**Kick-off: remote-driven four-wheeled cargo vehicle**

A rental firm wants an unmanned, battery-electric ground vehicle that its customers can drive by video link over building sites, forest tracks and muddy lanes. Drivers will be new to it every week. They will overload it, hit things with it and hose it down. We plan 300 a year, as a middle-priced machine.

**Work to be done**
- Carry 500 kg, including four 600 x 400 mm crates in one layer. Loading height is at most 650 mm.
- Drive at 12 km/h, for 1.6 hours at an average draw of 3.8 kW.
- Loaded, climb 25 degrees on soil for short pitches, hold there, and turn on the spot on dry paving.
- Clear the ground by 200 mm.
- Pull small trailers on a 50 mm ball to ISO 1103.

**Transport**
- At most 2.5 m long with the cargo space shut, 1.6 m wide and 2.0 m high, also while steering.
- 600 kg empty, for the firm's lighter trailers.

**What the depots already have**
- Wheels: 16 x 8J with 255/65 R16 mud tyres, 750 mm across. They take five M12 x 1.5 bolts on 114.3 mm and a 67 mm pilot. The mounting face lies 105 mm inboard of the rim's middle.
- Mechanics with hand tools and no high-voltage training, so the supply stays under 60 V DC. Routine drive adjustment must be possible from outside, with the cargo floor closed.

**Safety and environment**
- A bystander at the front or the rear can stop it without the radio link.
- A dead vehicle can be towed with its load on.
- -20 to 45 °C; electrical units to IP65.

**Our shop**
We are a plate and welding shop. At this volume there is no money for steel moulds or press dies. Drives and electronics are bought.

---

**What the ground asks of it**

1. **Loaded weight.** The brief's limits add up to 1,100 kg. My estimate of the parts is about 684 kg empty, so I work every load at 1,184 kg, or 11.6 kN.
   - Climbing 25 degrees on soil with 10% rolling drag takes 11.6 kN x (0.423 + 0.091) x 0.375 m / 2 = 1,120 N m a side.
   - In a turn on the spot each contact patch shares its grip between scrub and drive. On paving with a grip of 0.85 that is 0.85 x 5.8 kN x 944/1,412 x 0.375 m = 1,240 N m, plus about 110 for rolling.

**Crates between the tyres**

2. **Skid steering.** A 750 mm wheel turned 30 degrees sweeps about 298 mm each way from its centre, and 273 mm at floor height. Kept inside 1.6 m, steered wheels would leave a tub about 460 mm wide, and the crates need 600. Fixed wheels on a 1,050 mm track leave 720 mm between the hull's sides.

3. **Cargo over a machine bay.** A deck above the tyres would stand over 750 mm high, which breaks the loading height. The tub therefore sits between the wheels, with its floor at 562 mm. The belly is at 235 mm, and battery, drives and chains fill the bay between.

4. **No suspension.** At 12 km/h the tyres do the cushioning. A stiff hull can lift a wheel, so the other wheel on that side must be able to take the whole side's torque.

**One motor a side, four chains**

5. **Two motors.** Four hub drives would each have to be sized for a full side, because of point 4. Instead, one 5 kW motor a side turns both wheels.
   - Ratio: 20 x 28/13 = 43.1.
   - Rated: 13 N m x 43.1 x 0.93 = 520 N m. Peak: 39.5 N m gives 1,580 N m, against the 1,350 needed.
   - Speed: 3,750 / 43.1 = 87 rpm, or 12.3 km/h on the free tyre radius.
   - Brake: 32 N m x 43.1 = 1,380 N m a side, against 920 to hold on 25 degrees.

6. **16B chain.** 750 N m on a 53 mm pitch radius pulls 14.1 kN, against 60 kN to break; fatigue at such peaks has yet to be worked out. The two chains of a side run 46 mm apart on a twin sprocket.

7. **The axle is the tensioner.** Four idlers would add four bearings inside a closed hull. Instead each axle unit slides on the hull. Wear of 2% on 58 pitches of 25.4 mm needs 14.7 mm of centre distance; the slots give 15 outward, and 3 inward to close the chain. An M10 jack screw sets the unit and six M12 screws clamp it. With the wheel off, the hub's 150 mm flange leaves their heads free.

8. **Wheel end.** A 42CrMo4 axle runs in two 30209 taper rollers in a ductile iron housing. Shims between the cones set 0.03 to 0.08 mm of end play. Hub and sprocket sit on splines.

9. **Drive bearers.** A taut top run pulls 188 mm above the belly plate: 14.1 kN x 0.188 m = 2.65 kN m. Two cross bearers 200 mm apart turn this into 13.3 kN up and down. As a bare 36 x 15 bar each would yield, so they are welded to the belly and to both hull sides. The plate's share has to be worked out, then strain-tested.

**A hull that can be hit**

10. **Plate.** Belly and sides are 5 mm S355, and nose and walls 4 mm. Glacis and chin are one folded plate, so the tip has no seam. Each axle gets a 12 mm doubler between two ribs.

11. **Floor.** It is one 5 mm aluminium panel on foam strips, so that no joint drips on the drives. Five cross members stiffen it. The rear screws are countersunk, so crates slide in.

12. **Tailgate.** It opens level with the floor on two 5 mm wire ropes. A 125 kg crate at its outer edge puts about 1.4 kN in each, against 13 kN. The ropes' M8 pins and the gate's 4 mm plate, which bend, are still to be calculated.

13. **Lashing.** The 3 mm rails take light ties. Heavy straps pass through pairs of slots in the shelves, round the gussets.

**Energy, air and stopping**

14. **Battery.** 51.2 V x 150 Ah = 7.7 kWh. Charged to 90% and run down to 10%, it gives 6.1 kWh, or 1.6 h at 3.8 kW. Sixteen cells at 3.65 V reach 58.4 V.

15. **Cooling.** A sealed hull would hold the motors' heat in. Air enters by filter louvres in the nose, is blown past battery, motors and controllers, and leaves downward at the rear. The hull is therefore only splash-proof, and the electrical units inside carry their own sealing. Open brakes would miss IP65 there, so they are bought sealed, hand release included; they cost more and run hotter.

16. **Stopping and towing.** The rear button stands on the left shelf. On the right one, the front button would be 0.7 m behind the tow loop, which a short arm won't span. It therefore stands on the glacis just below the brow, its head 0.8 m up and 0.27 m behind the loop's front. Two 5 mm fins, 110 mm apart and 10 mm higher than the head, take the knocks; a branch that slips between them only stops the vehicle. One contact of each feeds the coils of contactor and brakes, the other enables their switches, so either button works without software. A lever on the rear wall frees both brakes by Bowden cables.

17. **Cables.** Power runs in the right tray and signals in the left. Boxes with plugs hang on a hatch in the tub's front wall. The mast's cable runs inside its tube to the camera head.

**How it is made at 300 a year**

- Plates: laser cut, folded and welded, with no dedicated tools.
- Doublers: slots milled and holes tapped after welding, so that weld distortion doesn't reach the axle seats.
- Housings and hubs: sand cast, 1,200 of each a year, which pays for patterns; then turned.
- Axles: turned, hobbed, hardened at the seal collar and ground.
- Gaskets: cut from foam sheet.
- Bought: wheels, bearings, seals, chains, sprockets, motors, reducers, brakes, battery, controllers, enclosures, switchgear, camera, radio, tow ball.

**Order of assembly**

1. Weld the hull, machine the doublers, paint, and set the rivet nuts.
2. Fit louvres, bulkhead fans, release lever, lamps and controllers.
3. Shim the axle units on the bench and bolt them in, with hubs and sprockets.
4. Lower in each drive on its bracket; close and tension the chains.
5. Lower in the battery; fit chain covers and motor fans.
6. Fit stop buttons (the front one on sealant), isolator, charge socket, brow, mast, stays and head.
7. Plug in the boxes; close hatch and floor.
8. Hang the gate and fit the wheels.

For service, the gate is opened, its ropes are unpinned from the hull, and the floor, once unscrewed, lifts out by two grip slots.

**Check against the brief**

| Target | Verdict |
|---|---|
| 500 kg payload | Members met at rest: 39 MPa with the load spread, against about 65 beside welds in 6063-T6. Jolts must be worked out, as 1.7 g uses this up; hull and axles to be tested |
| Four crates | Met: 1,621 mm clear of the front screw heads, 644 mm between the rope fittings |
| Loading height 650 mm | Met: 562 |
| 12 km/h | To be tested: 12.3 before the tyres squash; a rolling radius under 366 mm needs a lower ratio |
| 1.6 h | To be tested: nothing in hand for cold or ageing; a pack down by 2% misses it. Question to the firm: must a worn one still last? Then it has to be larger |
| 25 degrees, turn on the spot | Torque met at peak; length of spell to be tested. Rated torque climbs only 8 degrees on soil. The climb needs a soil grip of 0.57, to be tested; tipping back on the 944 mm wheelbase must be worked out |
| Hold on 25 degrees | Brakes met: 1,380 N m a side against 920; the soil grip of 0.47 it needs is to be tested |
| Clearance 200 mm | Met unloaded: 231 under the drain plugs, which leaves 31 for the tyres to squash, to be measured |
| 2.5 x 1.6 x 2.0 m | Met: 2.26 x 1.42 x 1.80 |
| 600 kg empty | Missed: about 684, to be weighed. Question to the firm: has it trailers that bear this, or must 84 kg come out of the hull's plate, which then dents sooner and gives the drive bearers less support? |
| Tow ball | 50 mm met; ISO 1103 free space missed, as the ball stands close to the gate. The open gate clears it by only 50 mm, so the gate stays shut with a trailer on. The ball's centre is 486 mm up, where light trailers want 350 to 420 loaded. A longer, lower neck must set the ball further aft, within the 0.24 m of length still free; how far, and the added bending at its flange, have to be worked out |
| Depot wheels | Met: five M12 x 1.5 on 114.3, pilot 67, face 525 - 420 = 105 inboard |
| Under 60 V | Battery met: 58.4. The surge when a stop cuts it off from braking drives has to be calculated |
| Outside adjustment | Screws reached with the wheel off; the chains' slack can't be seen with the floor closed, so setting it by the jack screw's torque is to be tested |
| Stop at both ends | Met: the front button's head stands 1,285 - 1,013 = 272 mm behind the tow loop's front, the rear one's 976 - 780 = 196 mm ahead of the ball's back |
| Towing when dead | Brakes release; drag of the geared motors to be tested |
| IP65, -20 to 45 °C | To be tested, with the heat of the sealed brakes. These are rated IP65, hand release included, as only the splash-proof hull shelters them |
| Middle price | Not costed |

The weak spots are the drive bearers when one chain carries a side's whole peak, and fatigue of the axles' 34 mm necks in repeated turns on paving. The necks' life must be calculated before release; if it is short, they must be thicker, and so must the splines, whose root is only 34.4 mm.

**Short tow neck**

The model below still has it, so the brief's trailers stay barred until a new one is drawn. The weight waits for the firm's answer.

design.py (build123d, millimetres) builds the pieces and their assembly, and ends with product, the parts list, where each made piece names the folder of its shop programs. Its other words: bodies: what moves as one, the first standing still; joins: how the copies of a body hold; joints: a tree, each at 0 in the pose drawn; stops: copies that meet at the end of a range; couples: gears, screws, belts and cables; rolls: how it runs on the floor; cables: drawn only; order: each copy with the way it comes from, and how far; show: about six seconds of the product at work; along: threaded on before the wire is fixed; slings: cloth or cord fast to two bodies; carries: the load of its use; yearly: how many are made in a year; spec: the ratings, loads, sizes and flows of such a product; drives: what moves each axis; tools: tool points with their payload; tolerances: datums, sizes and fits that matter, by piece. Part 1 of 4:

FILE: design.py
"""Four-wheeled skid-steer cargo robot: welded plate hull, one chain drive a side, camera mast.

x forward, y left, z up; the origin lies on the ground, midway between the wheels.
"""
import functools
import math

from build123d import *


# ---------------------------------------------------------------- wheels
WHEELBASE, TRACK = 944, 1050  # with new chains
TYRE_D, TYRE_W, TREAD_DEPTH, TREAD_PITCHES = 750, 255, 15, 34
RIM_D, RIM_W, BEAD_D, RIM_T = 440, 226, 406, 3  # 16 x 8J
DISC_Y, DISC_T = 420, 5  # the disc's face on the hub, from the centre line
WHEEL_BOLTS, WHEEL_PCD, WHEEL_PILOT = 5, 114.3, 67  # car pattern 5 x 114.3, M12 x 1.5
AXLE_Z = TYRE_D / 2

# ---------------------------------------------------------------- hull
HULL_Y, SIDE_T = 365, 5  # outer face of the sides
INNER_Y = HULL_Y - SIDE_T
BELLY_Z, BELLY_T, BELLY_END = 235, 5, 840
SOLE_Z = BELLY_Z + BELLY_T
PLATE_T, PLATE_R = 4, 8  # nose, cheeks, brow, walls and tailgate; inside bend radius
SHEET_T, SHEET_R = 3, 5  # shelves and foredeck
DECK_Z = 850  # underside of the shelves
TAIL_X, REAR_X, FRONT_X = -890, -764, 756  # rear faces of the tub, the rear wall and the bulkhead
TIP_X, TIP_Z, TIP_Y = 1216, 404, 350  # where glacis and chin would meet
GLACIS_SLOPE, CHIN_SLOPE, CHIN_Y = 51, 27, 386
GLACIS_EDGE = [(512, 152, 110), (462, 370, 500), (452, 600, 5)]  # half width, distance up the slope, corner radius
CHEEK_X, CHEEK_SLANT, CHEEK_TOE, CHEEK_FOLD, CHEEK_FACET = 960, 9, 3, 5, 100
WELD_GAP = 0.1
BROW_LOW, BROW_TOP, BROW_Y, EAR_Y, EAR_S = 495, 633, 460, 668, 600
BROW_BOLTS = [(y, 521) for y in (-395, 0, 395)]
LAMP_Y, LAMP_S, LAMP_WINDOW = 414, 137, (30, 58)
LAMP_X, LAMP_Z, LAMP_SIZE = 1076, 515, (48, 72, 30)
LAMP_LUG_Y = 464
LAMP_SCREWS = [(LAMP_X - 12, LAMP_Z), (LAMP_X + 12, LAMP_Z)]
LAMP_LEAD = (988, 520)  # its way through the cheek
LOOP_S, LOOP_T, LOOP_LEG_Y = 26, 15, 84
NOSE_WEB_X, NOSE_WEB_T = (1130, 1200), 8  # behind the legs of the tow loop
RAIL_Y, RAIL_FROM, RAIL_TO, RAIL_TOP, RAIL_END_Z = 670, -702, 745, 1001, 906
RAIL_SLOT_X, RAIL_SLOT_PITCH, RAIL_SLOT_Z = -372, 312, 963
SHELF_TO = 790
WING_Y, WING_FOLD, WING_L, WING_FOOT = 422, 38, 290, 540  # under its foot a toe runs down past the sill
GUSSET_X, GUSSET_LEAD, LEAD_HOLE = (-700, 0, 700), (95, -24), 25  # the rear stop button's lead passes through the left gussets
LASH_Y, LASH_BRIDGE, LASH_SLOT = 410, 44, (56, 18)  # a strap goes down through the shelf, round a gusset and up again
STOP_GLAND = (800, DECK_Z + GUSSET_LEAD[1])
COAMING_X, COAMING_TOP = 746, 895
HOUSING_X, HOUSING_Y, HOUSING_Z = -845, 298, 260
BALL_Z, BALL_OUT, BALL_UP, BALL_BOLTS, BALL_FLANGE = 404, 106, 82, 90, 15  # ISO 1103 ball, flange for two M16
TOW_LUG_Y, TOW_LUG_T = 194, 10
TOW_DOUBLER, TOW_WEB_W = (160, 70, 16), 55  # inside the rear housing
RELEASE_Y, RELEASE_Z, RELEASE_OFF, RELEASE_L, RELEASE_HANG = 330, 478, 36, 165, 39  # the lever left of the rear housing
RELEASE_LIFT, RELEASE_LEAD, RELEASE_SCREWS = 35, -20, [(0, -53), (0, 14)]  # it frees the brakes for towing

# ---------------------------------------------------------------- cooling air
# in by two filter louvres in the nose, through the bulkhead's fans, past battery, motors and controllers, and down through the rear housing
LOUVRE_AT, LOUVRE_SIZE, LOUVRE_OPENING, LOUVRE_SCREWS = (818, 725), (104, 160, 10), (84, 130), (88, 146)
FAN_W, FAN_T, FAN_BORE, FAN_SCREWS = 120, 38, 114, 105
BAY_FANS, MOTOR_FAN_Y, FAN_PLATE, FAN_PLATE_T = [(-220, 345), (220, 345)], 70, (130, 322), 3
OUTLET_Y, OUTLET_SIZE, OUTLET_SLOT, OUTLET_PITCH = (-242, -138, 0, 138, 242), (76, 48), 9, 13

# ---------------------------------------------------------------- floor
LEDGE_Z, LEDGE_W, LEDGE_T = 555, 30, 5
SILL_W, TUBE_T, TUBE_R, MEMBER_H = 40, 3, 4, 20
# every gasket is closed-cell foam, squeezed by a third until its cover seats on steel: on the heads of rivet nuts, or on washers in its holes
RIVET_HOLE, RIVET_HEAD, RIVET_HEAD_T = 9, 13, 2  # M6 rivet nuts; the head with its sealing ring
WASHERS = {4: (4.3, 9, 0.8), 6: (6.4, 12, 1.6), 8: (8.4, 16, 1.6), 10: (10.5, 20, 2), 12: (13, 24, 2.5)}  # ISO 7089
GASKET_T, THIN_GASKET_T, GASKET_W = 3, 2.4, 26
FLOOR_Z, FLOOR_L, FLOOR_Y, FLOOR_T = LEDGE_Z + RIVET_HEAD_T, 1642, INNER_Y - 3, 5
FLOOR_X = TAIL_X + 2 + FLOOR_L / 2
MEMBER_X = [k * 273 for k in range(-2, 3)]  # from the floor's middle, as are its screws
FLOOR_SIDE_SCREWS, FLOOR_SCREW_Y = [-766, *MEMBER_X, 766], 343
FLOOR_END_SCREW, FLOOR_CROSS_Y = 805, (-250, -90, 90, 250)
MEMBER_L = 2 * (INNER_Y - LEDGE_W - 2)
LEDGE_FROM = TAIL_X + SILL_W
SINK_D = 13.5  # ISO 10642 M6
GRIP_X, GRIP_SLOT, GRIP_PAN, GRIP_PAN_T = 410, (100, 34), (124, 76, 26), 2  # fingers hook under the floor, in a closed pan
DRAINS = [(-680, 0), (0, 0), (160, 0), (800, 0)]  # one in each bay that the drive bearers and the bulkhead part off
TRAY_Z, TRAY_L, TRAY_W, TRAY_T = 479, 700, 42, 2
GROMMETS = [(-330, 496), (-90, 498), (0, 498), (330, 496), (90, 498)]
GROMMET_D = 40

# ---------------------------------------------------------------- tailgate
KNUCKLE_D, KNUCKLE_T, KNUCKLE_L, KNUCKLE_PITCH = 22, 4.5, 147, 148
HINGE_X, HINGE_Z, HINGE_PIN = TAIL_X - KNUCKLE_D / 2, FLOOR_Z + FLOOR_T - KNUCKLE_D / 2, 12.5  # the open gate is level with the floor
PIN_HOLE, PIN_HOLE_AT, PIN_OUT = 4, 12, 2  # the cross hole takes a spring pin in the left knuckle, and oil in the others
GATE_EDGE = [(376, HINGE_Z + 12), (386, 690, 120), (443, 759, 15), (441, 898, 15), (212, 1005, 15)]
GATE_OPEN, GATE_TOE = 90, HINGE_Z + 8.6  # two toes reach down to the gate's own knuckles
# two wire ropes inside the tub carry the open gate
ROPE_D, ROPE_Y, ROPE_EYE, ROPE_ON_GATE, ROPE_ON_HULL = 5, 347, 24, (TAIL_X + 22, 872), (TAIL_X + 64, 830)
ROPE_PIN, ROPE_PIN_L, GATE_LUG_Y, GATE_LUG_T = 10, 16, 335, 6
LATCH_Z, LATCH_Y, LATCH_OFF, LATCH_BOLT, LATCH_TRAVEL = 822, 352, 19, 10, 24
LATCH_SCREWS, LATCH_BASE = [(-22, 17), (-4, -17)], 4
KEEPER_Y, KEEPER_T = 403, 8

# ---------------------------------------------------------------- mast
MAST_Y, MAST_D, MAST_T, MAST_R, MAST_LEAN = 312, 40, 2, 70, 4
MAST_START, MAST_STUB, MAST_L = (900, 727), 72, 768
FOOT_T, FOOT_BOLTS, FOOT_SIZE, FOOT_SLOT = 6, (60, 96), (86, 122), (45, 76)
FOOT_OFF, FOOT_DOUBLER_T = WASHERS[8][2], 8  # gasket and doubler
STAY_D, STAY_T, STAY_AT, STAY_LUG_T, STAY_LUG_REACH = 22, 2, 568, 8, 36
STAY_END_L, STAY_END_SPIGOT, STAY_END_AT = 20, 12, 26
POST_H, POST_W, DECK_POST = 22, 9, (796, 345)
ROD_END_W = 12
HEAD_AT, HEAD_PITCH = (1022, 266, 1591), 4
HEAD_L, HEAD_W, HEAD_H, HEAD_WALL, HEAD_R, HEAD_RECESS = 184, 100, 80, 4, 6, 14  # 100 x 80 x 4 tube
MAST_WAY_OUT = -11  # the cable's gland, from the tube's middle
HEAD_PLATE, HEAD_PLATE_Y, WEDGE_Y, WEDGE_T, WEDGE_SCREWS = (100, 108), -28, (-26, 14), 12, (-36, 36)
VISOR_T, VISOR_OUT, VISOR_SCREWS = 2, 14, [(20, 68), (64, 68)]
LID_T, LID_SCREWS, LID_OPENING, HEAD_GASKET_T, HEAD_GASKET_SET = 6, (77, 56), (60, 56), 1.2, WASHERS[4][2]  # rear lid and its frame
ANTENNA_X, ANTENNA_D, ANTENNA_FROM, ANTENNA_TO = -150, 32, -79, 194
SADDLE_Z, SADDLE_T, SADDLE_SCREW_Y, SADDLE_FACE = (8, 59), 12, 26, 3  # 1 short of the clamps' ears, so that these draw tight
CAMERA_L, RADIO_SCREWS, COAX, MAST_LEAD, GNSS_LEAD = 46, [(-10, -21), (-10, 21)], (21, -6), (-35, 35), (-48, -6)

# ---------------------------------------------------------------- axle unit, z outward from the hull's side
# each unit slides along the hull to tension its chain: in, to close the chain, and out, for 2% of wear
AXLE_TRAVEL, BARREL_D, BARREL_FIT = (-3, 15), 102, 0.2
SLIDE, SLIDE_MID = AXLE_TRAVEL[1] - AXLE_TRAVEL[0], sum(AXLE_TRAVEL) / 2
HOUSING_HOLES = [(x, y) for y in (-86, 86) for x in (-55, 0, 55)]
DOUBLER_W, DOUBLER_H, DOUBLER_T, LEAD_IN, PLUG_WELDS, RIB_W = 180, 204, 12, 1, 9, 82
FLANGE_SIZE, FLANGE_R, FLANGE_T, HOUSING_IN, HOUSING_OUT = (164, 200), 14, 14, -109, 27
JACK_OFF, JACK_LUG_X, JACK_LUG_T = 10, 100, 12  # the screw that pushes the unit outward, and then backs it against the chain's pull
BEARING_BORE, BEARING_D, BEARING_T, CONE_W, CUP_W = 45, 85, 20.75, 19, 16  # 30209
CUP_FIT, CONE_FIT, CONE_SLIP = 0.04, 0.02, 0.015  # P7; m6 for the inner cone, g6 for the outer, which comes off to change the shims
END_PLAY, SHIM_T = 0.05, 0.5  # the shim pack, 0.5 to 1.5 in steps of 0.05, is chosen by the dial for 0.03 to 0.08 of play
CONE_IN, CONE_OUT = -95, 5  # backs of the two cones
SHOULDER_D = 76
SEAL_D, SEAL_OD, SEAL_W, SEAL_SET = 60, 90, 8, 1.5  # DIN 3760, 60 x 90 x 8
TRACK_BORE, TRACK_W = 50, 25  # the outer seal runs on a hardened inner ring, IR 50 x 60 x 25
ORING_D, ORING_CORD, GROOVE_W, GROOVE_DEEP = 145, 3, 4, 2.3
# involute splines: module, teeth, pressure angle. The axle's is cut by a gear hob, its hubs and sprockets are broached; the reducer's is DIN 5480 40 x 2 x 18
SPLINE_D, SPLINE_PLAY, AXLE_FORM, OUTPUT_FORM = 40, 0.06, (1.25, 30, 25), (2, 18, 30)
SPLINE_ROOT, SPLINE_BORE = SPLINE_D - 4.5 * AXLE_FORM[0], SPLINE_D - 4 * AXLE_FORM[0]
SEAT_D, SEAT_FIT, SEAT_L, HUB_L = 41, 0.03, 11, 70  # the pilot beside each spline
NECK_D, NECK_L, NECK_R = 34, 18, 3  # the hob runs out in it
SHAFT_FIT = 0.05
COLLAR_Z, COLLAR_R = -113, 0.8
AXLE_THREAD, AXLE_TIP, AXLE_WASHER_T, AXLE_NUT_H, PULLER_HOLE = 24, 106, 4, 24, (12, 8)
HUB_FLANGE_D, HUB_FLANGE_T = 150, 14
END_PLATE_D, END_PLATE_T, END_SCREW_DEPTH = 56, 8, 28
SPACER_D, SPACER_BORE = 53, 45.2

# ---------------------------------------------------------------- drive
CHAIN_PITCH, CHAIN_ROLLER, CHAIN_LINKS, TOOTH_W = 25.4, 15.88, 58, 16.2  # 16B-1
DRIVE_TEETH, WHEEL_TEETH, REDUCTION = 13, 28, 20
TEETH_IN = 12  # from a hub's end to the middle of its teeth
CHAIN_Y = (HULL_Y + COLLAR_Z - TEETH_IN, HULL_Y + COLLAR_Z - HUB_L + TEETH_IN)
REDUCER_Y, REDUCER_W, REDUCER_H, REDUCER_FROM, REDUCER_TO = 156, 150, 200, -140, 85
REDUCER_PILOT, REDUCER_PCD, REDUCER_SCREWS = 90, 156, 8
MOTOR_Y = REDUCER_Y - REDUCER_W / 2
MOTOR_D, MOTOR_L, MOTOR_FLANGE, MOTOR_FLANGE_T, MOTOR_PILOT, MOTOR_PCD, MOTOR_SHAFT = 140, 210, 148, 14, 130, 165, 24
FIN_ROOT, FIN_GAP, FIN_PITCH, FINS = 116, 5, 8, 20
BRAKE_D, BRAKE_L, BRAKE_PCD, BRAKE_BORE = 148, 64, 132, 25
BRAKE_PIVOT, BRAKE_ARM, BRAKE_SWING = (30, BRAKE_L + 20), 135, 5.6  # its hand release, drawn 13 mm
BRACKET_T, BRACKET_R, BRACKET_TOP, BRACKET_X, BRACKET_FOOT_X, BRACKET_FOOT_Y = 10, 15, 519, 224, 130, 312
PAD_T, PAD_W, PAD_X, PAD_SCREW_Y, PAD_HOLE = 15, 36, 100, (195, 292), 15
LUG_X, LUG_T, COVER_SCREW_Y, FAN_PLATE_SCREW_Y = 200, 10, 172, 152  # the battery is lowered between the front lugs
COVER_T, COVER_X, COVER_Y = 1.5, 622, (164, 275)

# ---------------------------------------------------------------- supply and control
BATTERY_X, BATTERY_SIZE = 456, (510, 276, 225)
BEARER_X, BEARER_T, BEARER_W, BATTERY_SCREW_Y, BATTERY_LUG_T = (BATTERY_X - 180, BATTERY_X + 180), 15, 40, 156, 6
BATTERY_Z = SOLE_Z + BEARER_T + WASHERS[10][2]
BATTERY_POSTS = [(680, -90), (660, 0), (680, 90)]  # minus, plus, and the port for charger and CAN
BATTERY_HANDLE_X, BATTERY_HANDLE = 140, (130, 38)
SPREADER_Z, SPREADER_SIZE, SPREADER_T = 360, (470, 210), 10
SPREADER_SCREWS = [(y, z) for y in (-220, 220) for z in (-84, 84)]
CONTROLLER_Y, CONTROLLER_SIZE, CONTROLLER_SCREWS = 110, (190, 150, 62), (174, 130)
BILGE_AT, BILGE_FLANGE = (0, -92), 5
HATCH_Z, HATCH_SIZE, HATCH_OPENING, HATCH_T = 709, (690, 274), (636, 224), 4
HATCH_SCREWS = [(y, z) for y in (-250, -85, 85, 250) for z in (-125, 125)] + [(-332, 0), (332, 0)]
BOX_Y, BOX_UP, BOX_SIZE, BOX_WALL, LID_H = 185, 6, (240, 160, 75), 3.5, 15
BOX_SCREWS, BOX_BOSSES, BOX_PLATE, BOX_PLATE_Z, BOX_PLATE_T = (218, 138), (184, 114), (200, 130), 9, 5
GLAND_PITCH, GLANDS, GLAND_Z = 30, 7, 60
PLUG_D, PLUG_OUT = 26, 34
CONTACTOR_AT, SHUNT_AT, CONVERTER_AT, FUSE_AT = (52, 18), (-44, -14), (-44, 36), (89, 22)
BUSBAR_T, BUSBAR_TAPS = 6, [(-20, -24), (0, -24)]
BOARD_AT, BOARD_SIZE, BOARD_R, BOARD_T, BOARD_SCREWS, STANDOFF_H = (-28, 0), (116, 104), 3, 1.6, (106, 94), 10
PLUGS = {"bilge": (-44, -22), "right CAN": (-26, -34), "left CAN": (-26, -22), "right lamp": (-8, -34), "left lamp": (-8, -22), "right brake": (8, -34),
         "left brake": (8, -22), "contactor": (24, -34), "shunt": (24, -22), "front stop": (39, -33), "supply": (42, -19), "computer": (46, 22),
         "release": (-44, -34), "battery": (-26, -46), "bay fans": (-8, -46), "motor fans": (8, -46), "rear stop": (39, -45)}
COMPUTER_AT = (64, 0)
PANEL_X, ISOLATOR_Y, SOCKET_Y, PANEL_SCREWS = 787, 38, -38, [(-26, 0), (26, 0)]  # on the foredeck, guarded by coaming and brow
STOP_S, REAR_STOP, STOP_BOX, STOP_SCREWS = 440, (-780, HULL_Y + GUSSET_LEAD[0]), (68, 56), [(0, -22), (0, 22)]  # in the middle of the glacis, so far up it; on the left shelf
STOP_GUARD_Y, STOP_GUARD_T = 55, 5  # room for a hand between the fins


# ================================================================ helpers
LOW = (Align.CENTER, Align.CENTER, Align.MIN)
HIGH = (Align.CENTER, Align.CENTER, Align.MAX)
CUT = Mode.SUBTRACT
CLEARANCE = {3: 3.4, 4: 4.5, 5: 5.5, 6: 6.6, 8: 9, 10: 11, 12: 13.5, 16: 17.5}
PITCH = {3: 0.5, 4: 0.7, 5: 0.8, 6: 1, 8: 1.25, 10: 1.5, 12: 1.75, 16: 2}


def sin(degrees):
    return math.sin(math.radians(degrees))


def cos(degrees):
    return math.cos(math.radians(degrees))


def tan(degrees):
    return math.tan(math.radians(degrees))


def grid(width, height, at=(0, 0)):
    return [(at[0] + i * width / 2, at[1] + j * height / 2) for i in (-1, 1) for j in (-1, 1)]


def ring_of(pcd, count, start=0):
    return [(pcd / 2 * cos(start + 360 * k / count), pcd / 2 * sin(start + 360 * k / count)) for k in range(count)]


def both_sides(half):
    """An outline that is symmetric about y, from its corners on +x."""
    return [*half, *[(-c[0], *c[1:]) for c in reversed(half)]]


def outline(*corners):
    """A face through corners (x, y) or (x, y, radius)."""
    if sum(a[0] * b[1] - b[0] * a[1] for a, b in zip(corners, corners[1:] + corners[:1])) < 0:
        corners = corners[::-1]
    with BuildSketch() as face:
        Polygon(*[c[:2] for c in corners], align=None)
        for x, y, radius in (c for c in corners if len(c) == 3):
            fillet(face.vertices().sort_by_distance((x, y, 0))[0], radius)
    return face.sketch


def turned(*profile):
    """The half section (diameter, z) of a piece that is revolved about z."""
    return Plane.XZ * outline(*[(c[0] / 2, *c[1:]) for c in profile])


def drill(points, d, depth=None, on=Plane.XY):
    """Holes in the piece that is being built: right through, or so deep under the plane."""
    with Locations(on), Locations(*points):
        Cylinder(d / 2, depth or 300, align=HIGH if depth else Align.CENTER, mode=CUT)


def fold(panel, a, b, angle, t, r):
    """Adds a bend along the edge a-b of a panel that lies left of it, upward if the angle is positive.

    Returns the next panel's plane: origin in the middle of its edge, x along it, y away from the bend.
    """
    a, b = panel.from_local_coords(a), panel.from_local_coords(b)
    across, along = panel.z_dir * t, (b - a).normalized()
    centre = a + panel.z_dir * (t + r if angle > 0 else -r)
    axis = Axis(centre, along * (-1 if angle > 0 else 1))
    revolve(Face(Wire.make_polygon([a, b, b + across, a + across])), axis, abs(angle))
    swing = lambda v: v.rotate(Axis((0, 0, 0), axis.direction), abs(angle))
    return Plane(centre + swing((a + b) / 2 - centre), -along, swing(panel.z_dir))


def opposite(plane):
    """The place, on the other side of the vehicle, of a piece that is mirrored about its own YZ plane."""
    flip = lambda v: Vector(v.X, -v.Y, v.Z)
    return Plane(flip(plane.origin), -flip(plane.x_dir), flip(plane.z_dir))


def side_view(y, x=0, z=0):
    """Seen from the right: x forward, y up, z toward -y."""
    return Plane((x, y, z), (1, 0, 0), (0, -1, 0))


def front_view(x, y=0, z=0):
    return Plane((x, y, z), (0, 1, 0), (1, 0, 0))


def rear_view(x, y=0, z=0):
    return Plane((x, y, z), (0, -1, 0), (-1, 0, 0))


def spots(place, points, z=0, flip=False):
    """Places at points of a plane or location, at height z; flipped, they look the other way."""
    place = place.location if isinstance(place, Plane) else place
    return [place * Location((*p, z), (180 * flip, 0, 0)) for p in points]


# ================================================================ planes and places that several pieces share
GLACIS = Plane((TIP_X, 0, TIP_Z), (0, 1, 0), (sin(GLACIS_SLOPE), 0, cos(GLACIS_SLOPE)))  # x across, y up the slope
CHIN = Plane((TIP_X, 0, TIP_Z), (0, 1, 0), (sin(CHIN_SLOPE), 0, -cos(CHIN_SLOPE)))
UNDER_GLACIS, OVER_CHIN = GLACIS.offset(-PLATE_T - WELD_GAP), CHIN.offset(-PLATE_T - WELD_GAP)
FOREDECK_Z = DECK_Z + SHEET_T
DOUBLER_X = WHEELBASE / 2 + SLIDE_MID
REAR_TOP = LEDGE_Z - SILL_W  # top of the rear wall's step, under the sill


def x_on(plane, z):
    return plane.origin.X - (z - plane.origin.Z) * plane.z_dir.Z / plane.z_dir.X


def z_on(plane, x):
    return plane.origin.Z - (x - plane.origin.X) * plane.z_dir.X / plane.z_dir.Z


def mast_through(off):
    """How far up the slope the mast's stub passes a plate that lies so far off the glacis."""
    return (MAST_START[1] - TIP_Z - off * cos(GLACIS_SLOPE)) / sin(GLACIS_SLOPE)


CHEEK_Z = z_on(OVER_CHIN, CHEEK_X)
CHEEK = Plane(side_view(PLATE_T - HULL_Y, CHEEK_X, CHEEK_Z).location * Rot(0, 0, CHEEK_SLANT - 90) * Rot(-CHEEK_TOE, 0, 0))
CHEEK_LEAD = tuple(CHEEK.to_local_coords(Vector(LAMP_LEAD[0], -HULL_Y, LAMP_LEAD[1])))[:2]
FOOT_S = mast_through(FOOT_OFF + FOOT_T / 2)
FOOT_HOLES = grid(*FOOT_BOLTS)
MAST_WAY = (0, mast_through(-PLATE_T) - FOOT_S)  # the slot for the stub, from the foot's middle
MAST_UP = Plane((MAST_START[0] + MAST_STUB + MAST_R * cos(MAST_LEAN), MAST_Y, MAST_START[1] + MAST_R * (1 + sin(MAST_LEAN))),
                (cos(MAST_LEAN), 0, sin(MAST_LEAN)), (-sin(MAST_LEAN), 0, cos(MAST_LEAN)))  # where the upright straight begins
MAST_TOP = MAST_UP.offset(MAST_L)
HEAD = Plane(Location(HEAD_AT, (0, HEAD_PITCH, 0)))
HEAD_SEAT = Plane(HEAD.location.inverse() * MAST_TOP.location * Pos(0, HEAD_PLATE_Y, PLATE_T))  # the top of the mast's plate, in the head's own frame


# ================================================================ hull
def make_belly():
    with BuildPart() as belly:
        extrude(outline((REAR_X, -HULL_Y), (BELLY_END, -HULL_Y), (BELLY_END, HULL_Y), (REAR_X, HULL_Y)), BELLY_T)
        drill(DRAINS, 16)  # M16 x 1.5
    return belly.part


def make_hull_side():
    rise = (z_on(UNDER_GLACIS, CHEEK_X) - CHEEK_Z) / (1 - tan(CHEEK_SLANT) * tan(GLACIS_SLOPE))
    with BuildPart() as side:
        extrude(outline((REAR_X, SOLE_Z), (x_on(OVER_CHIN, SOLE_Z), SOLE_Z), (CHEEK_X, CHEEK_Z),
                        (CHEEK_X - rise * tan(CHEEK_SLANT), CHEEK_Z + rise), (x_on(UNDER_GLACIS, FOREDECK_Z), FOREDECK_Z),
                        (SHELF_TO + 1, FOREDECK_Z), (SHELF_TO + 1, DECK_Z), (TAIL_X, DECK_Z), (TAIL_X, REAR_TOP - PLATE_T),
                        (REAR_X, REAR_TOP - PLATE_T, 12)), SIDE_T)
        with BuildSketch():
            with Locations((-DOUBLER_X, AXLE_Z), (DOUBLER_X, AXLE_Z)):
                SlotCenterToCenter(SLIDE, BARREL_D + 2)
            with Locations(LOUVRE_AT):
                RectangleRounded(*LOUVRE_OPENING, 6)
        extrude(amount=SIDE_T, mode=CUT)
        drill([(x + u, AXLE_Z + v) for x in (-DOUBLER_X, DOUBLER_X) for u, v in HOUSING_HOLES], 14)
        drill(grid(*LOUVRE_SCREWS, LOUVRE_AT), 4)
        drill([STOP_GLAND], 12)  # M12 x 1.5
        drill([ROPE_ON_HULL], 8)
    return side.part


DOUBLER_CORNERS = grid(DOUBLER_W - 32, DOUBLER_W - 60)


def make_axle_doubler():
    """The housing's barrel slides in its slot."""
    with BuildPart() as doubler:
        with BuildSketch():
            RectangleRounded(DOUBLER_W, DOUBLER_H, 20)
            SlotCenterToCenter(SLIDE, BARREL_D, mode=CUT)
        extrude(amount=DOUBLER_T)
        chamfer(doubler.faces().sort_by(Axis.Z)[-1].inner_wires()[0].edges(), LEAD_IN)
        drill(DOUBLER_CORNERS, PLUG_WELDS)
        drill(HOUSING_HOLES, 12)
    return doubler.part


def make_tension_lug():
    """On the hull's side, y outward from it; the jack screw goes through it."""
    with BuildPart() as lug:
        extrude(outline(*both_sides([(24, 0), (12, 2 * JACK_OFF + 2, 5)])), JACK_LUG_T)
        drill([(0, JACK_OFF)], 10)
    return lug.part


def make_axle_rib():
    """One each side of a doubler, from the belly to the ledge. x from the hull's side inward, y from the ground."""
    top, leg = LEDGE_Z - LEDGE_T, LEDGE_Z - LEDGE_W - 1
    with BuildPart() as rib:
        extrude(outline((0, SOLE_Z + 8), (8, SOLE_Z), (RIB_W, SOLE_Z), (RIB_W, leg - 6, 20), (LEDGE_W, top), (LEDGE_T + 1, top), (LEDGE_T + 1, leg, 2), (0, leg)), PLATE_T)
        drill([(INNER_Y - GROMMETS[3][0], GROMMETS[3][1])], GROMMET_D)
    return rib.part


def make_nose_plate():
    """Glacis and chin in one plate, with a tab that meets the belly."""
    angle = 180 - GLACIS_SLOPE - CHIN_SLOPE
    at_tip, at_tab = ((PLATE_R + PLATE_T) * tan(a / 2) for a in (angle, CHIN_SLOPE))
    chin_l = (TIP_Z - BELLY_Z) / sin(CHIN_SLOPE) - at_tip - at_tab
    tab_l = x_on(CHIN, BELLY_Z) - at_tab - BELLY_END
    with BuildPart() as nose:
        with BuildSketch():
            add(outline(*both_sides([(TIP_Y, at_tip), *GLACIS_EDGE])))
            with Locations((-LAMP_Y, LAMP_S), (LAMP_Y, LAMP_S)):
                RectangleRounded(*LAMP_WINDOW, 4, mode=CUT)
            with Locations((MAST_Y, FOOT_S + MAST_WAY[1])):
                SlotOverall(FOOT_SLOT[1], FOOT_SLOT[0], rotation=90, mode=CUT)
        extrude(amount=PLATE_T)
        drill(BROW_BOLTS + grid(*FOOT_BOLTS, (MAST_Y, FOOT_S)), CLEARANCE[8])
        drill([(0, STOP_S)], 12.5)
        drill([(x, STOP_S + y) for x, y in STOP_SCREWS], CLEARANCE[6])
        chin = fold(Plane.XY, (-TIP_Y, at_tip), (TIP_Y, at_tip), -angle, PLATE_T, PLATE_R)
        extrude(chin * outline(*both_sides([(TIP_Y, 0), (CHIN_Y, chin_l)])), PLATE_T)
        tab = fold(chin, (CHIN_Y, chin_l), (-CHIN_Y, chin_l), -CHIN_SLOPE, PLATE_T, PLATE_R)
        extrude(tab * outline(*both_sides([(CHIN_Y, 0), (HULL_Y, tab_l)])), PLATE_T)
    return nose.part


def cheek_span(panel, y):
    """From glacis to chin: where the line at y of a cheek's facet ends, with both its faces inside the nose."""
    ends = [[(wall.origin - panel.from_local_coords((0, y, z))).dot(wall.z_dir) / panel.x_dir.dot(wall.z_dir) for z in (0, PLATE_T)]
            for wall in (UNDER_GLACIS, OVER_CHIN)]
    return max(ends[0]), min(ends[1])


def make_right_cheek():
    top, bottom = cheek_span(CHEEK, 0)
    crease = cheek_span(CHEEK, CHEEK_FACET + 1)
    with BuildPart() as cheek:
        extrude(outline((top, 0), (bottom, 0), (crease[1], CHEEK_FACET), (crease[0], CHEEK_FACET)), PLATE_T)
        drill([CHEEK_LEAD], 12)  # M12 x 1.5
        facet = fold(Plane.XY, (crease[1], CHEEK_FACET), (crease[0], CHEEK_FACET), -CHEEK_FOLD, PLATE_T, PLATE_R)
        near, far = (cheek_span(Plane(CHEEK.location * facet.location), y) for y in (0, 100))
        reach = (near[1] - near[0]) / (near[1] - near[0] - far[1] + far[0])
        half = (crease[1] - crease[0]) / 2
        extrude(facet * outline((-half, 0), (half, 0), (near[0] + (far[0] - near[0]) * reach, 100 * reach, PLATE_R + 0.5)), PLATE_T)
    return cheek.part


def make_left_cheek():
    with BuildPart() as cheek:
        mirror(make_right_cheek(), Plane.YZ)
    return cheek.part


def make_brow():
    with BuildPart() as brow:
        extrude(outline(*both_sides([(BROW_Y, BROW_LOW, 10), (EAR_Y + 42, EAR_S - 22, 30), (EAR_Y + 42, BROW_TOP, 32)])), PLATE_T)
        drill([(-EAR_Y, EAR_S), (EAR_Y, EAR_S)], 18)
        drill(BROW_BOLTS, CLEARANCE[8])
    return brow.part


def make_tow_loop():
    with BuildPart() as loop:
        extrude(outline(*both_sides([(30, 78, 34), (LOOP_LEG_Y - 16, 0), (LOOP_LEG_Y + 16, 0), (54, 104, 22)])), LOOP_T)
    return loop.part


def make_stop_guard():
    """A fin on each side of the front stop button, 10 higher than its head. x up the glacis from the button, y off it."""
    top = STOP_BOX[1] + 49
    with BuildPart() as guard:
        extrude(outline((-90, 0), (-25, top, 15), (25, top, 15), (40, 0)), STOP_GUARD_T)
    return guard.part


def make_nose_web():
    """Between glacis and chin; x and y as the vehicle's x and z."""
    with BuildPart() as web:
        extrude(outline(*[(x, z_on(OVER_CHIN, x)) for x in NOSE_WEB_X], *[(x, z_on(UNDER_GLACIS, x)) for x in NOSE_WEB_X[::-1]]), NOSE_WEB_T)
    return web.part


def make_lamp_lug():
    with BuildPart() as lug:
        extrude(outline((x_on(UNDER_GLACIS, 586), 586), (1024, 542, 8), (1026, 516, 8), (1078, 494, 8), (x_on(UNDER_GLACIS, 494), 494)), PLATE_T)
        drill(LAMP_SCREWS, CLEARANCE[6])
    return lug.part


def make_rear_wall():
    """Stands on the belly and steps back under the sill; the cooling air leaves through the step."""
    top = REAR_TOP - PLATE_T - PLATE_R
    with BuildPart() as wall:
        extrude(outline(*both_sides([(INNER_Y, SOLE_Z), (INNER_Y, top)])), PLATE_T)
        drill([(y, SPREADER_Z + z) for y, z in SPREADER_SCREWS], CLEARANCE[6])
        drill([(-RELEASE_Y, RELEASE_Z + z) for _, z in RELEASE_SCREWS], CLEARANCE[6])
        drill([(-RELEASE_Y, RELEASE_Z + RELEASE_LEAD)], 20.5)
        step = fold(Plane.XY, (INNER_Y, top), (-INNER_Y, top), 90, PLATE_T, PLATE_R)
        with BuildSketch(step):
            add(outline(*both_sides([(INNER_Y, 0), (INNER_Y, REAR_X - PLATE_R - TAIL_X - 4)])))
            with Locations(*[(y, 16 + OUTLET_SIZE[1] / 2) for y in OUTLET_Y]):
                RectangleRounded(*OUTLET_SIZE, 8, mode=CUT)
        extrude(amount=PLATE_T)
    return wall.part


def make_rear_housing():
    """Rear face with two sides and a bottom folded forward; the cooling air leaves through the bottom's slots. Ears close its corners to a drain gap."""
    bend = PLATE_R + PLATE_T
    half, low, top, deep = HOUSING_Y - bend, HOUSING_Z + bend, REAR_TOP - PLATE_T, REAR_X - HOUSING_X - bend
    with BuildPart() as box:
        extrude(outline(*both_sides([(half - 4, low), (half - 4, low + 4, 2), (half, low + 4), (half, top)])), PLATE_T)
        drill([(y * BALL_BOLTS / 2, BALL_Z) for y in (-1, 1)], CLEARANCE[16])
        bottom = fold(Plane.XY, (4 - half, low), (half - 4, low), -90, PLATE_T, PLATE_R)
        with BuildSketch(bottom):
            add(outline(*both_sides([(half - 4, 0), (half + PLATE_R, 1), (half + PLATE_R, deep)])))
            with Locations(*[(y, 18 + k * OUTLET_PITCH) for y in OUTLET_Y for k in range(4)]):
                SlotOverall(OUTLET_SIZE[0] - 8, OUTLET_SLOT, mode=CUT)
        extrude(amount=PLATE_T)
        tall = (top - low - 4) / 2
        for way in (1, -1):
            ends = [(way * half, low + 4), (way * half, top)][::way]
            side = fold(Plane.XY, *ends, -90, PLATE_T, PLATE_R)
            extrude(side * outline((way * tall, 0), (way * (tall + PLATE_R), 1), (way * (tall + PLATE_R), deep), (-way * tall, deep, PLATE_R + 0.5), (-way * tall, 0)), PLATE_T)
    return box.part


def make_tow_doubler():
    with BuildPart() as doubler:
        with BuildSketch():
            RectangleRounded(*TOW_DOUBLER[:2], 6)
        extrude(amount=TOW_DOUBLER[2])
        drill([(y * BALL_BOLTS / 2, 0) for y in (-1, 1)], 16)
    return doubler.part


def make_tow_web():
    """Behind each lug and at each end of the doubler. x from the housing's inner face, y from the ground."""
    low, top = HOUSING_Z + PLATE_T, REAR_TOP - PLATE_T - 2
    with BuildPart() as web:
        extrude(outline((0, low + 12), (12, low), (TOW_WEB_W, low), (TOW_WEB_W, top), (0, top)), PLATE_T)
    return web.part


def make_tow_lug():
    """x from the rear housing's face, y from the ground."""
    with BuildPart() as lug:
        extrude(outline((0, 345), (0, 460), (-32, 460, 14), (-68, 345, 26)), TOW_LUG_T)
        drill([(-29, 373)], 34)
        drill([(-19, 411), (-16, 439)], 14)
    return lug.part


def make_bulkhead():
    with BuildPart() as wall:
        with BuildSketch():
            add(outline(*both_sides([(INNER_Y, SOLE_Z), (INNER_Y, FOREDECK_Z)])))
            with Locations((0, HATCH_Z)):
                RectangleRounded(*HATCH_OPENING, 12, mode=CUT)
        extrude(amount=PLATE_T)
        drill(BAY_FANS, FAN_BORE)
        drill([p for at in BAY_FANS for p in grid(FAN_SCREWS, FAN_SCREWS, at)], 4)
        drill(GROMMETS, GROMMET_D)
        drill([(y, HATCH_Z + z) for y, z in HATCH_SCREWS], RIVET_HOLE)
    return wall.part


def shelf_with_rail(stop_at=None):
    """The shelf over the right tyres, with the lashing rail folded up from it."""
    edge, start = SHEET_R + SHEET_T - RAIL_Y, DECK_Z + SHEET_R + SHEET_T
    slots = [RAIL_SLOT_X + k * RAIL_SLOT_PITCH for k in range(4)]
    with BuildPart() as shelf:
        extrude(outline((TAIL_X, -INNER_Y), (TAIL_X, -WING_Y - 4), (RAIL_FROM - 4, edge + 4), (RAIL_FROM, edge), (RAIL_TO, edge),
                        (RAIL_TO + 4, edge + 4), (SHELF_TO, edge + 8, 5), (SHELF_TO, -INNER_Y)), SHEET_T)
        with BuildSketch(), Locations(*[(x + way * LASH_BRIDGE / 2, -LASH_Y) for x in GUSSET_X for way in (-1, 1)]):
            SlotOverall(*LASH_SLOT, rotation=90)
        extrude(amount=SHEET_T, mode=CUT)
        if stop_at:
            drill([stop_at], 12.5)
            drill([(stop_at[0] + x, stop_at[1] + y) for x, y in STOP_SCREWS], CLEARANCE[6])
        fold(Plane.XY, (RAIL_FROM, edge), (RAIL_TO, edge), 90, SHEET_T, SHEET_R)
        with BuildSketch(side_view(SHEET_T - RAIL_Y, z=-DECK_Z)):
            add(outline((RAIL_FROM, start), (RAIL_TO, start), (RAIL_TO, RAIL_END_Z, 15), (601, RAIL_TOP, 25), (-389, RAIL_TOP, 25), (RAIL_FROM, RAIL_END_Z, 15)))
            with Locations(*[(x, RAIL_SLOT_Z) for x in slots]):
                SlotOverall(90, 36, mode=CUT)
            with Locations(*[(x + RAIL_SLOT_PITCH / 2, RAIL_SLOT_Z) for x in slots[:3]]):
                SlotOverall(55, 16, mode=CUT)
            with Locations((-528, 912)):
                SlotOverall(55, 16, rotation=17, mode=CUT)
            with Locations(*[(x + k * RAIL_SLOT_PITCH / 4, 984) for x in slots[:3] for k in (1, 3)], (-620, 910), (-456, 960), (666, 938)):
                Circle(6, mode=CUT)
            with Locations((548, 912)):
                SlotOverall(22, 14, rotation=90, mode=CUT)
        extrude(amount=SHEET_T)
    return shelf.part


def make_right_shelf():
    return shelf_with_rail()


def make_left_shelf():
    with BuildPart() as shelf:
        mirror(shelf_with_rail((REAR_STOP[0], -REAR_STOP[1])), Plane.YZ)
    return shelf.part


def make_right_wing():
    """The arched plate behind the rear tyre: a frame for the tailgate, folded forward under the shelf."""
    arch, toe = 730, REAR_TOP - PLATE_T
    with BuildPart() as wing:
        extrude(outline((HULL_Y, toe), (378, toe, 5), (394, WING_FOOT, 20), (400, 670, 150), (WING_Y, arch), (WING_Y, DECK_Z), (HULL_Y, DECK_Z)), PLATE_T)
        fin = fold(Plane.XY, (WING_Y, arch), (WING_Y, DECK_Z), -WING_FOLD, PLATE_T, PLATE_R)
        edge = [(arch, 0), (797, 85, 140), (795, 228, 30), (838, WING_L), (DECK_Z, WING_L), (DECK_Z, 0)]
        extrude(fin * outline(*[((arch + DECK_Z) / 2 - c[0], *c[1:]) for c in edge]), PLATE_T)
    return wing.part


def make_left_wing():
    with BuildPart() as wing:
        mirror(make_right_wing(), Plane.YZ)
    return wing.part


def make_gusset():
    with BuildPart() as gusset:
        extrude(outline((0, -10), (0, -110), (12, -110), (260, -12), (260, 0), (10, 0)), PLATE_T)
        drill([GUSSET_LEAD], LEAD_HOLE)
    return gusset.part


def make_foredeck():
    """Closes the nose behind the brow; its rear edge is folded up as the tub's coaming."""
    start, half, end = COAMING_X + SHEET_R + SHEET_T, RAIL_Y - 16, x_on(UNDER_GLACIS, FOREDECK_Z + SHEET_T)
    with BuildPart() as deck:
        extrude(outline((start, -half), (SHELF_TO + 20, -half, 10), (end, -500), (end, 500), (SHELF_TO + 20, half, 10), (start, half)), SHEET_T)
        drill([(PANEL_X, ISOLATOR_Y), (PANEL_X, SOCKET_Y)], 30.5)
        drill([(PANEL_X, y + dy) for y in (ISOLATOR_Y, SOCKET_Y) for dy, _ in PANEL_SCREWS], CLEARANCE[6])
        coaming = fold(Plane.XY, (start, half), (start, -half), 90, SHEET_T, SHEET_R)
        extrude(coaming * outline(*both_sides([(half, 0), (half, COAMING_TOP - FOREDECK_Z - SHEET_R - SHEET_T, 8)])), SHEET_T)
    return deck.part


def make_cable_tray():
    half, flat = TRAY_L / 2, TRAY_W - 2 * TRAY_T
    with BuildPart() as tray:
        extrude(outline((-half, 0), (half, 0), (half, flat), (-half, flat)), TRAY_T)
        lip = fold(Plane.XY, (half, flat), (-half, flat), 90, TRAY_T, TRAY_T)
        extrude(lip * outline(*both_sides([(half, 0), (half, 22, 6)])), TRAY_T)
    return tray.part


# ---------------------------------------------------------------- floor
FLOOR_SCREWS = ([(x, y) for y in (-FLOOR_SCREW_Y, FLOOR_SCREW_Y) for x in FLOOR_SIDE_SCREWS]
                + [(x, y) for x in (FLOOR_END_SCREW, -FLOOR_END_SCREW) for y in FLOOR_CROSS_Y])
SILL_SCREWS = len(FLOOR_CROSS_Y)  # the last of them are countersunk, so that loads slide in
LEDGE_MID, LEDGE_L, FRONT_LEDGE_L = (LEDGE_FROM + FRONT_X) / 2, FRONT_X - LEDGE_FROM, 2 * (INNER_Y - LEDGE_W)


def box_tube(height, length, holes=()):
    """Along y, its top on z = 0, with holes for rivet nuts in the top wall."""
    with BuildPart() as tube:
        with BuildSketch(Plane.XZ), Locations((0, -height / 2)):
            RectangleRounded(SILL_W, height, TUBE_R)
            RectangleRounded(SILL_W - 2 * TUBE_T, height - 2 * TUBE_T, TUBE_R - TUBE_T, mode=CUT)
        extrude(amount=length / 2, both=True)
        if holes:
            drill(holes, RIVET_HOLE, TUBE_T + 1)
    return tube.part


def make_sill():
    return box_tube(SILL_W, 2 * INNER_Y, [(FLOOR_X - FLOOR_END_SCREW - TAIL_X - SILL_W / 2, y) for y in FLOOR_CROSS_Y])


def make_cross_member():
    return box_tube(MEMBER_H, MEMBER_L)


def ledge(length, holes):
    """Angle along x, its heel on the axis: the leg toward +y lies on the wall, the one toward +z carries the floor."""
    with BuildPart() as angle:
        extrude(Plane.YZ * outline((0, 0), (LEDGE_W, 0), (LEDGE_W, LEDGE_T), (LEDGE_T, LEDGE_T), (LEDGE_T, LEDGE_W), (0, LEDGE_W)), length / 2, both=True)
        drill(holes, RIVET_HOLE, on=Plane.XZ)
    return angle.part


def make_right_ledge():
    return ledge(LEDGE_L, [(FLOOR_X + x - LEDGE_MID, INNER_Y - FLOOR_SCREW_Y) for x in FLOOR_SIDE_SCREWS])


def make_left_ledge():
    with BuildPart() as angle:
        mirror(make_right_ledge(), Plane.YZ)
    return angle.part


def make_front_ledge():
    return ledge(FRONT_LEDGE_L, [(y, FRONT_X - FLOOR_X - FLOOR_END_SCREW) for y in FLOOR_CROSS_Y])


def make_floor_panel():
    """One piece, so that no joint lets the tub's water through; its holes allow for the weldment."""
    with BuildPart() as panel:
        with BuildSketch():
            RectangleRounded(FLOOR_L, 2 * FLOOR_Y, 5)
            with Locations(*[(way * GRIP_X, (GRIP_PAN[1] - GRIP_SLOT[1]) / 2 - 2 * GRIP_PAN_T) for way in (-1, 1)]):
                RectangleRounded(*GRIP_SLOT, 12, mode=CUT)
        extrude(amount=FLOOR_T)
        drill(FLOOR_SCREWS[:-SILL_SCREWS], 8.5)
        with Locations(*[(*p, FLOOR_T) for p in FLOOR_SCREWS[-SILL_SCREWS:]]):
            CounterSinkHole(CLEARANCE[6] / 2, SINK_D / 2, counter_sink_angle=90)
    return panel.part


def make_grip_pan():
    """Under each grip slot of the floor; its corners are welded shut."""
    t, (long, wide, deep) = GRIP_PAN_T, GRIP_PAN
    x, y, relief = long / 2 - 2 * t, wide / 2 - 2 * t, t
    corners = [(x, relief - y), (x, y - relief), (x - relief, y - relief), (x - relief, y)]
    with BuildPart() as pan:
        extrude(outline(*both_sides([(x - relief, -y), (x - relief, relief - y), *corners])), t)
        for way in (1, -1):
            for a, b in (corners[:2], (corners[3], (relief - x, y))):
                wall, half = fold(Plane.XY, Vector(a) * way, Vector(b) * way, 90, t, t), math.dist(a, b) / 2
                extrude(wall * outline(*both_sides([(half, 0), (half, deep - 2 * t)])), t)
    return pan.part


def strip(length, holes):
    with BuildPart() as gasket:
        Box(length, GASKET_W, GASKET_T, align=LOW)
        drill([(x, 0) for x in holes], RIVET_HEAD + 1)
    return gasket.part


def make_side_gasket():
    return strip(FLOOR_L, FLOOR_SIDE_SCREWS)


def make_end_gasket():
    return strip(2 * FLOOR_SCREW_Y - GASKET_W, FLOOR_CROSS_Y)


# ================================================================ tailgate
def make_tailgate():
    with BuildPart() as gate:
        with BuildSketch():
            add(outline(*both_sides(GATE_EDGE)))
            with Locations((-KNUCKLE_PITCH, GATE_TOE + 5), (KNUCKLE_PITCH, GATE_TOE + 5)):
                Rectangle(KNUCKLE_L - 6, 10)
            with Locations((0, 953)):
                SlotOverall(42, 14, mode=CUT)
            for way in (1, -1):
                with Locations((way * 138, 953)):
                    SlotOverall(62, 32, mode=CUT)
                with Locations((way * 295, 906)):
                    SlotOverall(50, 14, rotation=-25 * way, mode=CUT)
                with Locations((way * 75, 989), (way * 235, 975), (way * 381, 909)):
                    Circle(5, mode=CUT)
                with Locations((way * KEEPER_Y, LATCH_Z + 2)):
                    RectangleRounded(KEEPER_T + 6, 50, 3, mode=CUT)
        extrude(amount=PLATE_T)
        drill([(way * (LATCH_Y + u), LATCH_Z + way * v) for way in (1, -1) for u, v in LATCH_SCREWS], CLEARANCE[6])
    return gate.part


KNUCKLE_HOLE_Z = PIN_HOLE_AT - PIN_OUT - KNUCKLE_PITCH / 2


def make_knuckle():
    with BuildPart() as knuckle:
        Cylinder(KNUCKLE_D / 2, KNUCKLE_L)
        drill([(0, 0)], KNUCKLE_D - 2 * KNUCKLE_T)
        drill([(0, KNUCKLE_HOLE_Z)], PIN_HOLE, on=Plane.XZ)
    return knuckle.part


def make_gate_lug():
    """Origin on the rope's pin; it stands on the gate's inner face."""
    root = TAIL_X - ROPE_ON_GATE[0]
    with BuildPart() as lug:
        extrude(outline((root, -20), (12, -12, 10), (12, 12, 10), (root, 20)), GATE_LUG_T)
        drill([(0, 0)], 8)
    return lug.part


ROPE_OPEN = Vector(HINGE_X, HINGE_Z) + (Vector(ROPE_ON_GATE) - Vector(HINGE_X, HINGE_Z)).rotate(Axis.Z, GATE_OPEN)
ROPE_L = (ROPE_OPEN - Vector(ROPE_ON_HULL)).length


def make_gate_rope():
    """As it hangs while the gate is shut; x and y as the vehicle's x and z."""
    (x0, y0), (x1, y1) = ROPE_ON_GATE, ROPE_ON_HULL
    r = (x1 - x0) / 2
    low = (y0 + y1 + math.pi * r - ROPE_L) / 2
    with BuildPart() as rope:
        with BuildLine():
            Line((x0, y0 - 20), (x0, low))
            ThreePointArc((x0, low), (x0 + r, low - r), (x1, low))
            Line((x1, low), (x1, y1 - 20))
        with BuildSketch(Plane((x0, y0 - 20, 0), z_dir=(0, -1, 0))):
            Circle(ROPE_D / 2)
        sweep()
        with Locations(ROPE_ON_GATE, ROPE_ON_HULL):
            Cylinder(ROPE_EYE / 2, ROPE_D + 1)
            with Locations(Location((0, -26, 0), (90, 0, 0))):
                Cylinder(ROPE_D - 1, 32)
        drill([ROPE_ON_GATE, ROPE_ON_HULL], ROPE_PIN + 0.2)
    return rope.part


def make_rope_pin():
    """ISO 7379 shoulder screw 10 x 16, M8; the shoulder's end on z = 0."""
    return screw(8, 13, [(ROPE_PIN, 0), (ROPE_PIN, ROPE_PIN_L), (16, ROPE_PIN_L), (16, ROPE_PIN_L + 7)], 5, 4)


PIN_L, PIN_R, PIN_TAIL = 5 * KNUCKLE_PITCH + 2 * PIN_OUT, 15, 40


def make_hinge_pin():
    """Along x from its left end; the right end is bent down, the left takes a spring pin."""
    with BuildPart() as pin:
        with BuildLine():
            FilletPolyline((0, 0, 0), (PIN_L + PIN_R, 0, 0), (PIN_L + PIN_R, 0, -PIN_R - PIN_TAIL), radius=PIN_R)
        with BuildSketch(Plane.YZ):
            Circle(HINGE_PIN / 2)
        sweep()
        drill([(PIN_HOLE_AT, 0)], PIN_HOLE)
    return pin.part

def make_spring_pin():
    """ISO 8752 4 x 22, about its middle."""
    with BuildPart() as pin:
        Cylinder(PIN_HOLE / 2, KNUCKLE_D)
        drill([(0, 0)], PIN_HOLE - 1.6)
        Box(PIN_HOLE, 0.5, KNUCKLE_D + 2, align=(Align.MIN, Align.CENTER, Align.CENTER), mode=CUT)
    return pin.part


def make_keeper():
    """Origin on the spring bolt; it stands on the wing and reaches through the gate."""
    root = PLATE_T + LATCH_OFF
    with BuildPart() as keeper:
        extrude(outline((root, -18), (root, 18), (-18, 18, 17), (-18, -18, 17)), KEEPER_T)
        drill([(0, 0)], LATCH_BOLT + 2)
    return keeper.part


def make_spring_bolt_body():
    """x along the bolt, toward the keeper; z = 0 on the gate."""
    with BuildPart() as body:
        with BuildSketch():
            RectangleRounded(76, 48, 4)
        extrude(amount=LATCH_BASE)
        with BuildSketch(*[Plane.YZ.offset(x) for x in (-38, -3, 34)]):
            add(outline((-11, LATCH_BASE), (11, LATCH_BASE), (11, LATCH_OFF + 11, 10), (-11, LATCH_OFF + 11, 10)))
        extrude(amount=4)
        with Locations(Location((-18.5, 0, LATCH_OFF), (0, 90, 0))):
            Cylinder(8, 31)  # its spring
        drill([(0, LATCH_OFF)], LATCH_BOLT + 0.4, on=Plane.YZ)
        drill(LATCH_SCREWS, CLEARANCE[6])
    return body.part


def make_spring_bolt():
    """Along x, the handle toward -y."""
    with BuildPart() as bolt:
        with BuildLine():
            FilletPolyline((66, 0, 0), (-58, 0, 0), (-58, -42, 0), radius=10)
        with BuildSketch(Plane.YZ.offset(66)):
            Circle(LATCH_BOLT / 2)
        sweep()
        chamfer(bolt.faces().sort_by(Axis.X)[-1].edges(), 2)
        with Locations(Location((34 - (33 - LATCH_TRAVEL) / 2, 0, 0), (0, 90, 0))):
            Cylinder(8, 33 - LATCH_TRAVEL)  # the collar between the two outer guides
    return bolt.part


def make_tow_ball():
    """Swan neck with a 50 mm ball; z out of the rear housing, y up."""
    with BuildPart() as tow:
        with BuildLine():
            FilletPolyline((0, 0, 6), (0, 0, BALL_OUT), (0, BALL_UP - 10, BALL_OUT), radius=34)
        with BuildSketch(Plane.XY.offset(6)):
            Circle(14.5)
        sweep()
        with Locations(Location((0, BALL_UP, BALL_OUT), (-90, 0, 0))):
            Sphere(25)
        with Locations((0, BALL_UP + 27.5, BALL_OUT)):
            Box(50, 10, 50, mode=CUT)
        with BuildSketch():
            SlotOverall(BALL_BOLTS + 42, 44)
        extrude(amount=BALL_FLANGE)
        drill([(y * BALL_BOLTS / 2, 0) for y in (-1, 1)], CLEARANCE[16])
    return tow.part


def make_release_body():
    """Origin on the rear wall, level with the pivot; y up, z aft. The cables leave through its nipple, toward -z."""
    with BuildPart() as body:
        with BuildSketch(), Locations((0, -20)):
            RectangleRounded(40, 86, 6)
        extrude(amount=14)
        with BuildSketch(Plane.YZ.offset(-11), Plane.YZ.offset(5.2)):
            add(outline((-40, 14), (20, 14), (14, RELEASE_OFF + 12, 12), (-14, RELEASE_OFF + 12, 12)))
        extrude(amount=5.8)
        with Locations(Location((0, 0, RELEASE_OFF), (0, 90, 0))):
            Cylinder(5, 22)
        with Locations((0, RELEASE_LEAD)):
            Cylinder(10, 12, align=HIGH)
        drill([(0, RELEASE_LEAD)], 13.5)
        drill(RELEASE_SCREWS, 6, 12, Plane.XY.offset(12))
    return body.part


def make_release_lever():
    """Its pivot on z, the handle along x; the wires wind on its hub."""
    with BuildPart() as lever:
        with BuildSketch():
            Circle(-RELEASE_LEAD - 1)
            add(outline((0, -10), (RELEASE_L, -7, 6), (RELEASE_L, 7, 6), (0, 10)))
        extrude(amount=5, both=True)
        drill([(0, 0)], 10.1)
    return lever.part


def make_louvre():
    """Slats that slope down and out, before a filter mat; y up."""
    wide, high, t = LOUVRE_SIZE
    with BuildPart() as louvre:
        with BuildSketch():
            RectangleRounded(wide, high, 6)
        extrude(amount=4)
        Box(LOUVRE_OPENING[0] + 6, LOUVRE_OPENING[1] + 4, t, align=LOW)
        with BuildSketch(Plane.YZ):
            for k in range(-5, 6):
                add(outline((k * 11, -1), (k * 11 + 9, -1), (k * 11 - 1, t + 1), (k * 11 - 10, t + 1)))
        extrude(amount=LOUVRE_OPENING[0] / 2 - 1, both=True, mode=CUT)
        drill(grid(*LOUVRE_SCREWS), CLEARANCE[4])
    return louvre.part


def make_fan():
    """Its inlet on z = 0. The impeller is drawn with the frame"""
    with BuildPart() as fan:
        with BuildSketch():
            RectangleRounded(FAN_W, FAN_W, 7)
            Circle(FAN_BORE / 2, mode=CUT)
        extrude(amount=FAN_T)
        with Locations((0, 0, 3)):
            Cylinder(26, FAN_T - 3, align=LOW)
        with Locations((0, 0, FAN_T)):
            Box(FAN_W - 2, 5, 3, align=HIGH)
            Box(5, FAN_W - 2, 3, align=HIGH)
        with Locations((0, 0, 17)), PolarLocations(38, 7):
            Box(32, 30, 1.5, rotation=(45, 0, 0))
        drill(grid(FAN_SCREWS, FAN_SCREWS), CLEARANCE[4])
    return fan.part


def make_lamp():
    """x forward, y up, z from the side that is screwed to the lug."""
    long, wide, high = LAMP_SIZE
    with BuildPart() as lamp:
        Box(long, high, wide, align=HIGH)
        fillet(lamp.edges().filter_by(Axis.X), 4)
        with Locations(Location((long / 2, 0, LAMP_Y - LAMP_LUG_Y), (0, 90, 0))):
            Cylinder(12, 2, align=LOW)
        drill([(x - LAMP_X, 0) for x, _ in LAMP_SCREWS], 6, 12)
    return lamp.part


# ================================================================ mast
def make_mast_tube():
    """From inside the nose along x, then up and a little back."""
    with BuildPart() as tube:
        with BuildLine(Plane.XZ):
            stub = Line((0, 0), (MAST_STUB, 0))
            elbow = JernArc(stub @ 1, stub % 1, MAST_R, 90 + MAST_LEAN)
            end = (MAST_STUB + MAST_R * cos(MAST_LEAN), MAST_R * (1 + sin(MAST_LEAN)))
            PolarLine(end, MAST_L, 90 + MAST_LEAN)
        with BuildSketch(Plane.YZ):
            Circle(MAST_D / 2)
            Circle(MAST_D / 2 - MAST_T, mode=CUT)
        sweep()
    return tube.part


def make_mast_foot():
    with BuildPart() as foot:
        with BuildSketch():
            RectangleRounded(*FOOT_SIZE, 10)
            Ellipse(MAST_D / 2 + 0.7, (MAST_D + FOOT_T * cos(GLACIS_SLOPE)) / 2 / sin(GLACIS_SLOPE) + 0.6, mode=CUT)
        extrude(amount=FOOT_T)
        drill(FOOT_HOLES, CLEARANCE[8])
    return foot.part


def make_foot_gasket():
    with BuildPart() as gasket:
        with BuildSketch():
            RectangleRounded(*FOOT_SIZE, 10)
            with Locations(MAST_WAY):
                RectangleRounded(*FOOT_SLOT, 20, mode=CUT)
        extrude(amount=THIN_GASKET_T)
        drill(FOOT_HOLES, WASHERS[8][1])
    return gasket.part


def make_foot_doubler():
    with BuildPart() as doubler:
        with BuildSketch():
            RectangleRounded(FOOT_BOLTS[0] + 22, FOOT_BOLTS[1] + 38, 8)
            with Locations((0, mast_through(-PLATE_T - FOOT_DOUBLER_T / 2) - FOOT_S)):
                SlotOverall(68, FOOT_SLOT[0], rotation=90, mode=CUT)
        extrude(amount=FOOT_DOUBLER_T)
        drill(FOOT_HOLES, 8)
    return doubler.part


WEDGE_HOLES = [(x, y - HEAD_SEAT.origin.Y) for y in WEDGE_Y for x in WEDGE_SCREWS]


def make_head_plate():
    with BuildPart() as plate:
        with BuildSketch():
            RectangleRounded(*HEAD_PLATE, 10)
        extrude(amount=PLATE_T)
        drill([(0, MAST_WAY_OUT - HEAD_PLATE_Y)], 12)  # M12 x 1.5
        drill(WEDGE_HOLES, CLEARANCE[5])
    return plate.part
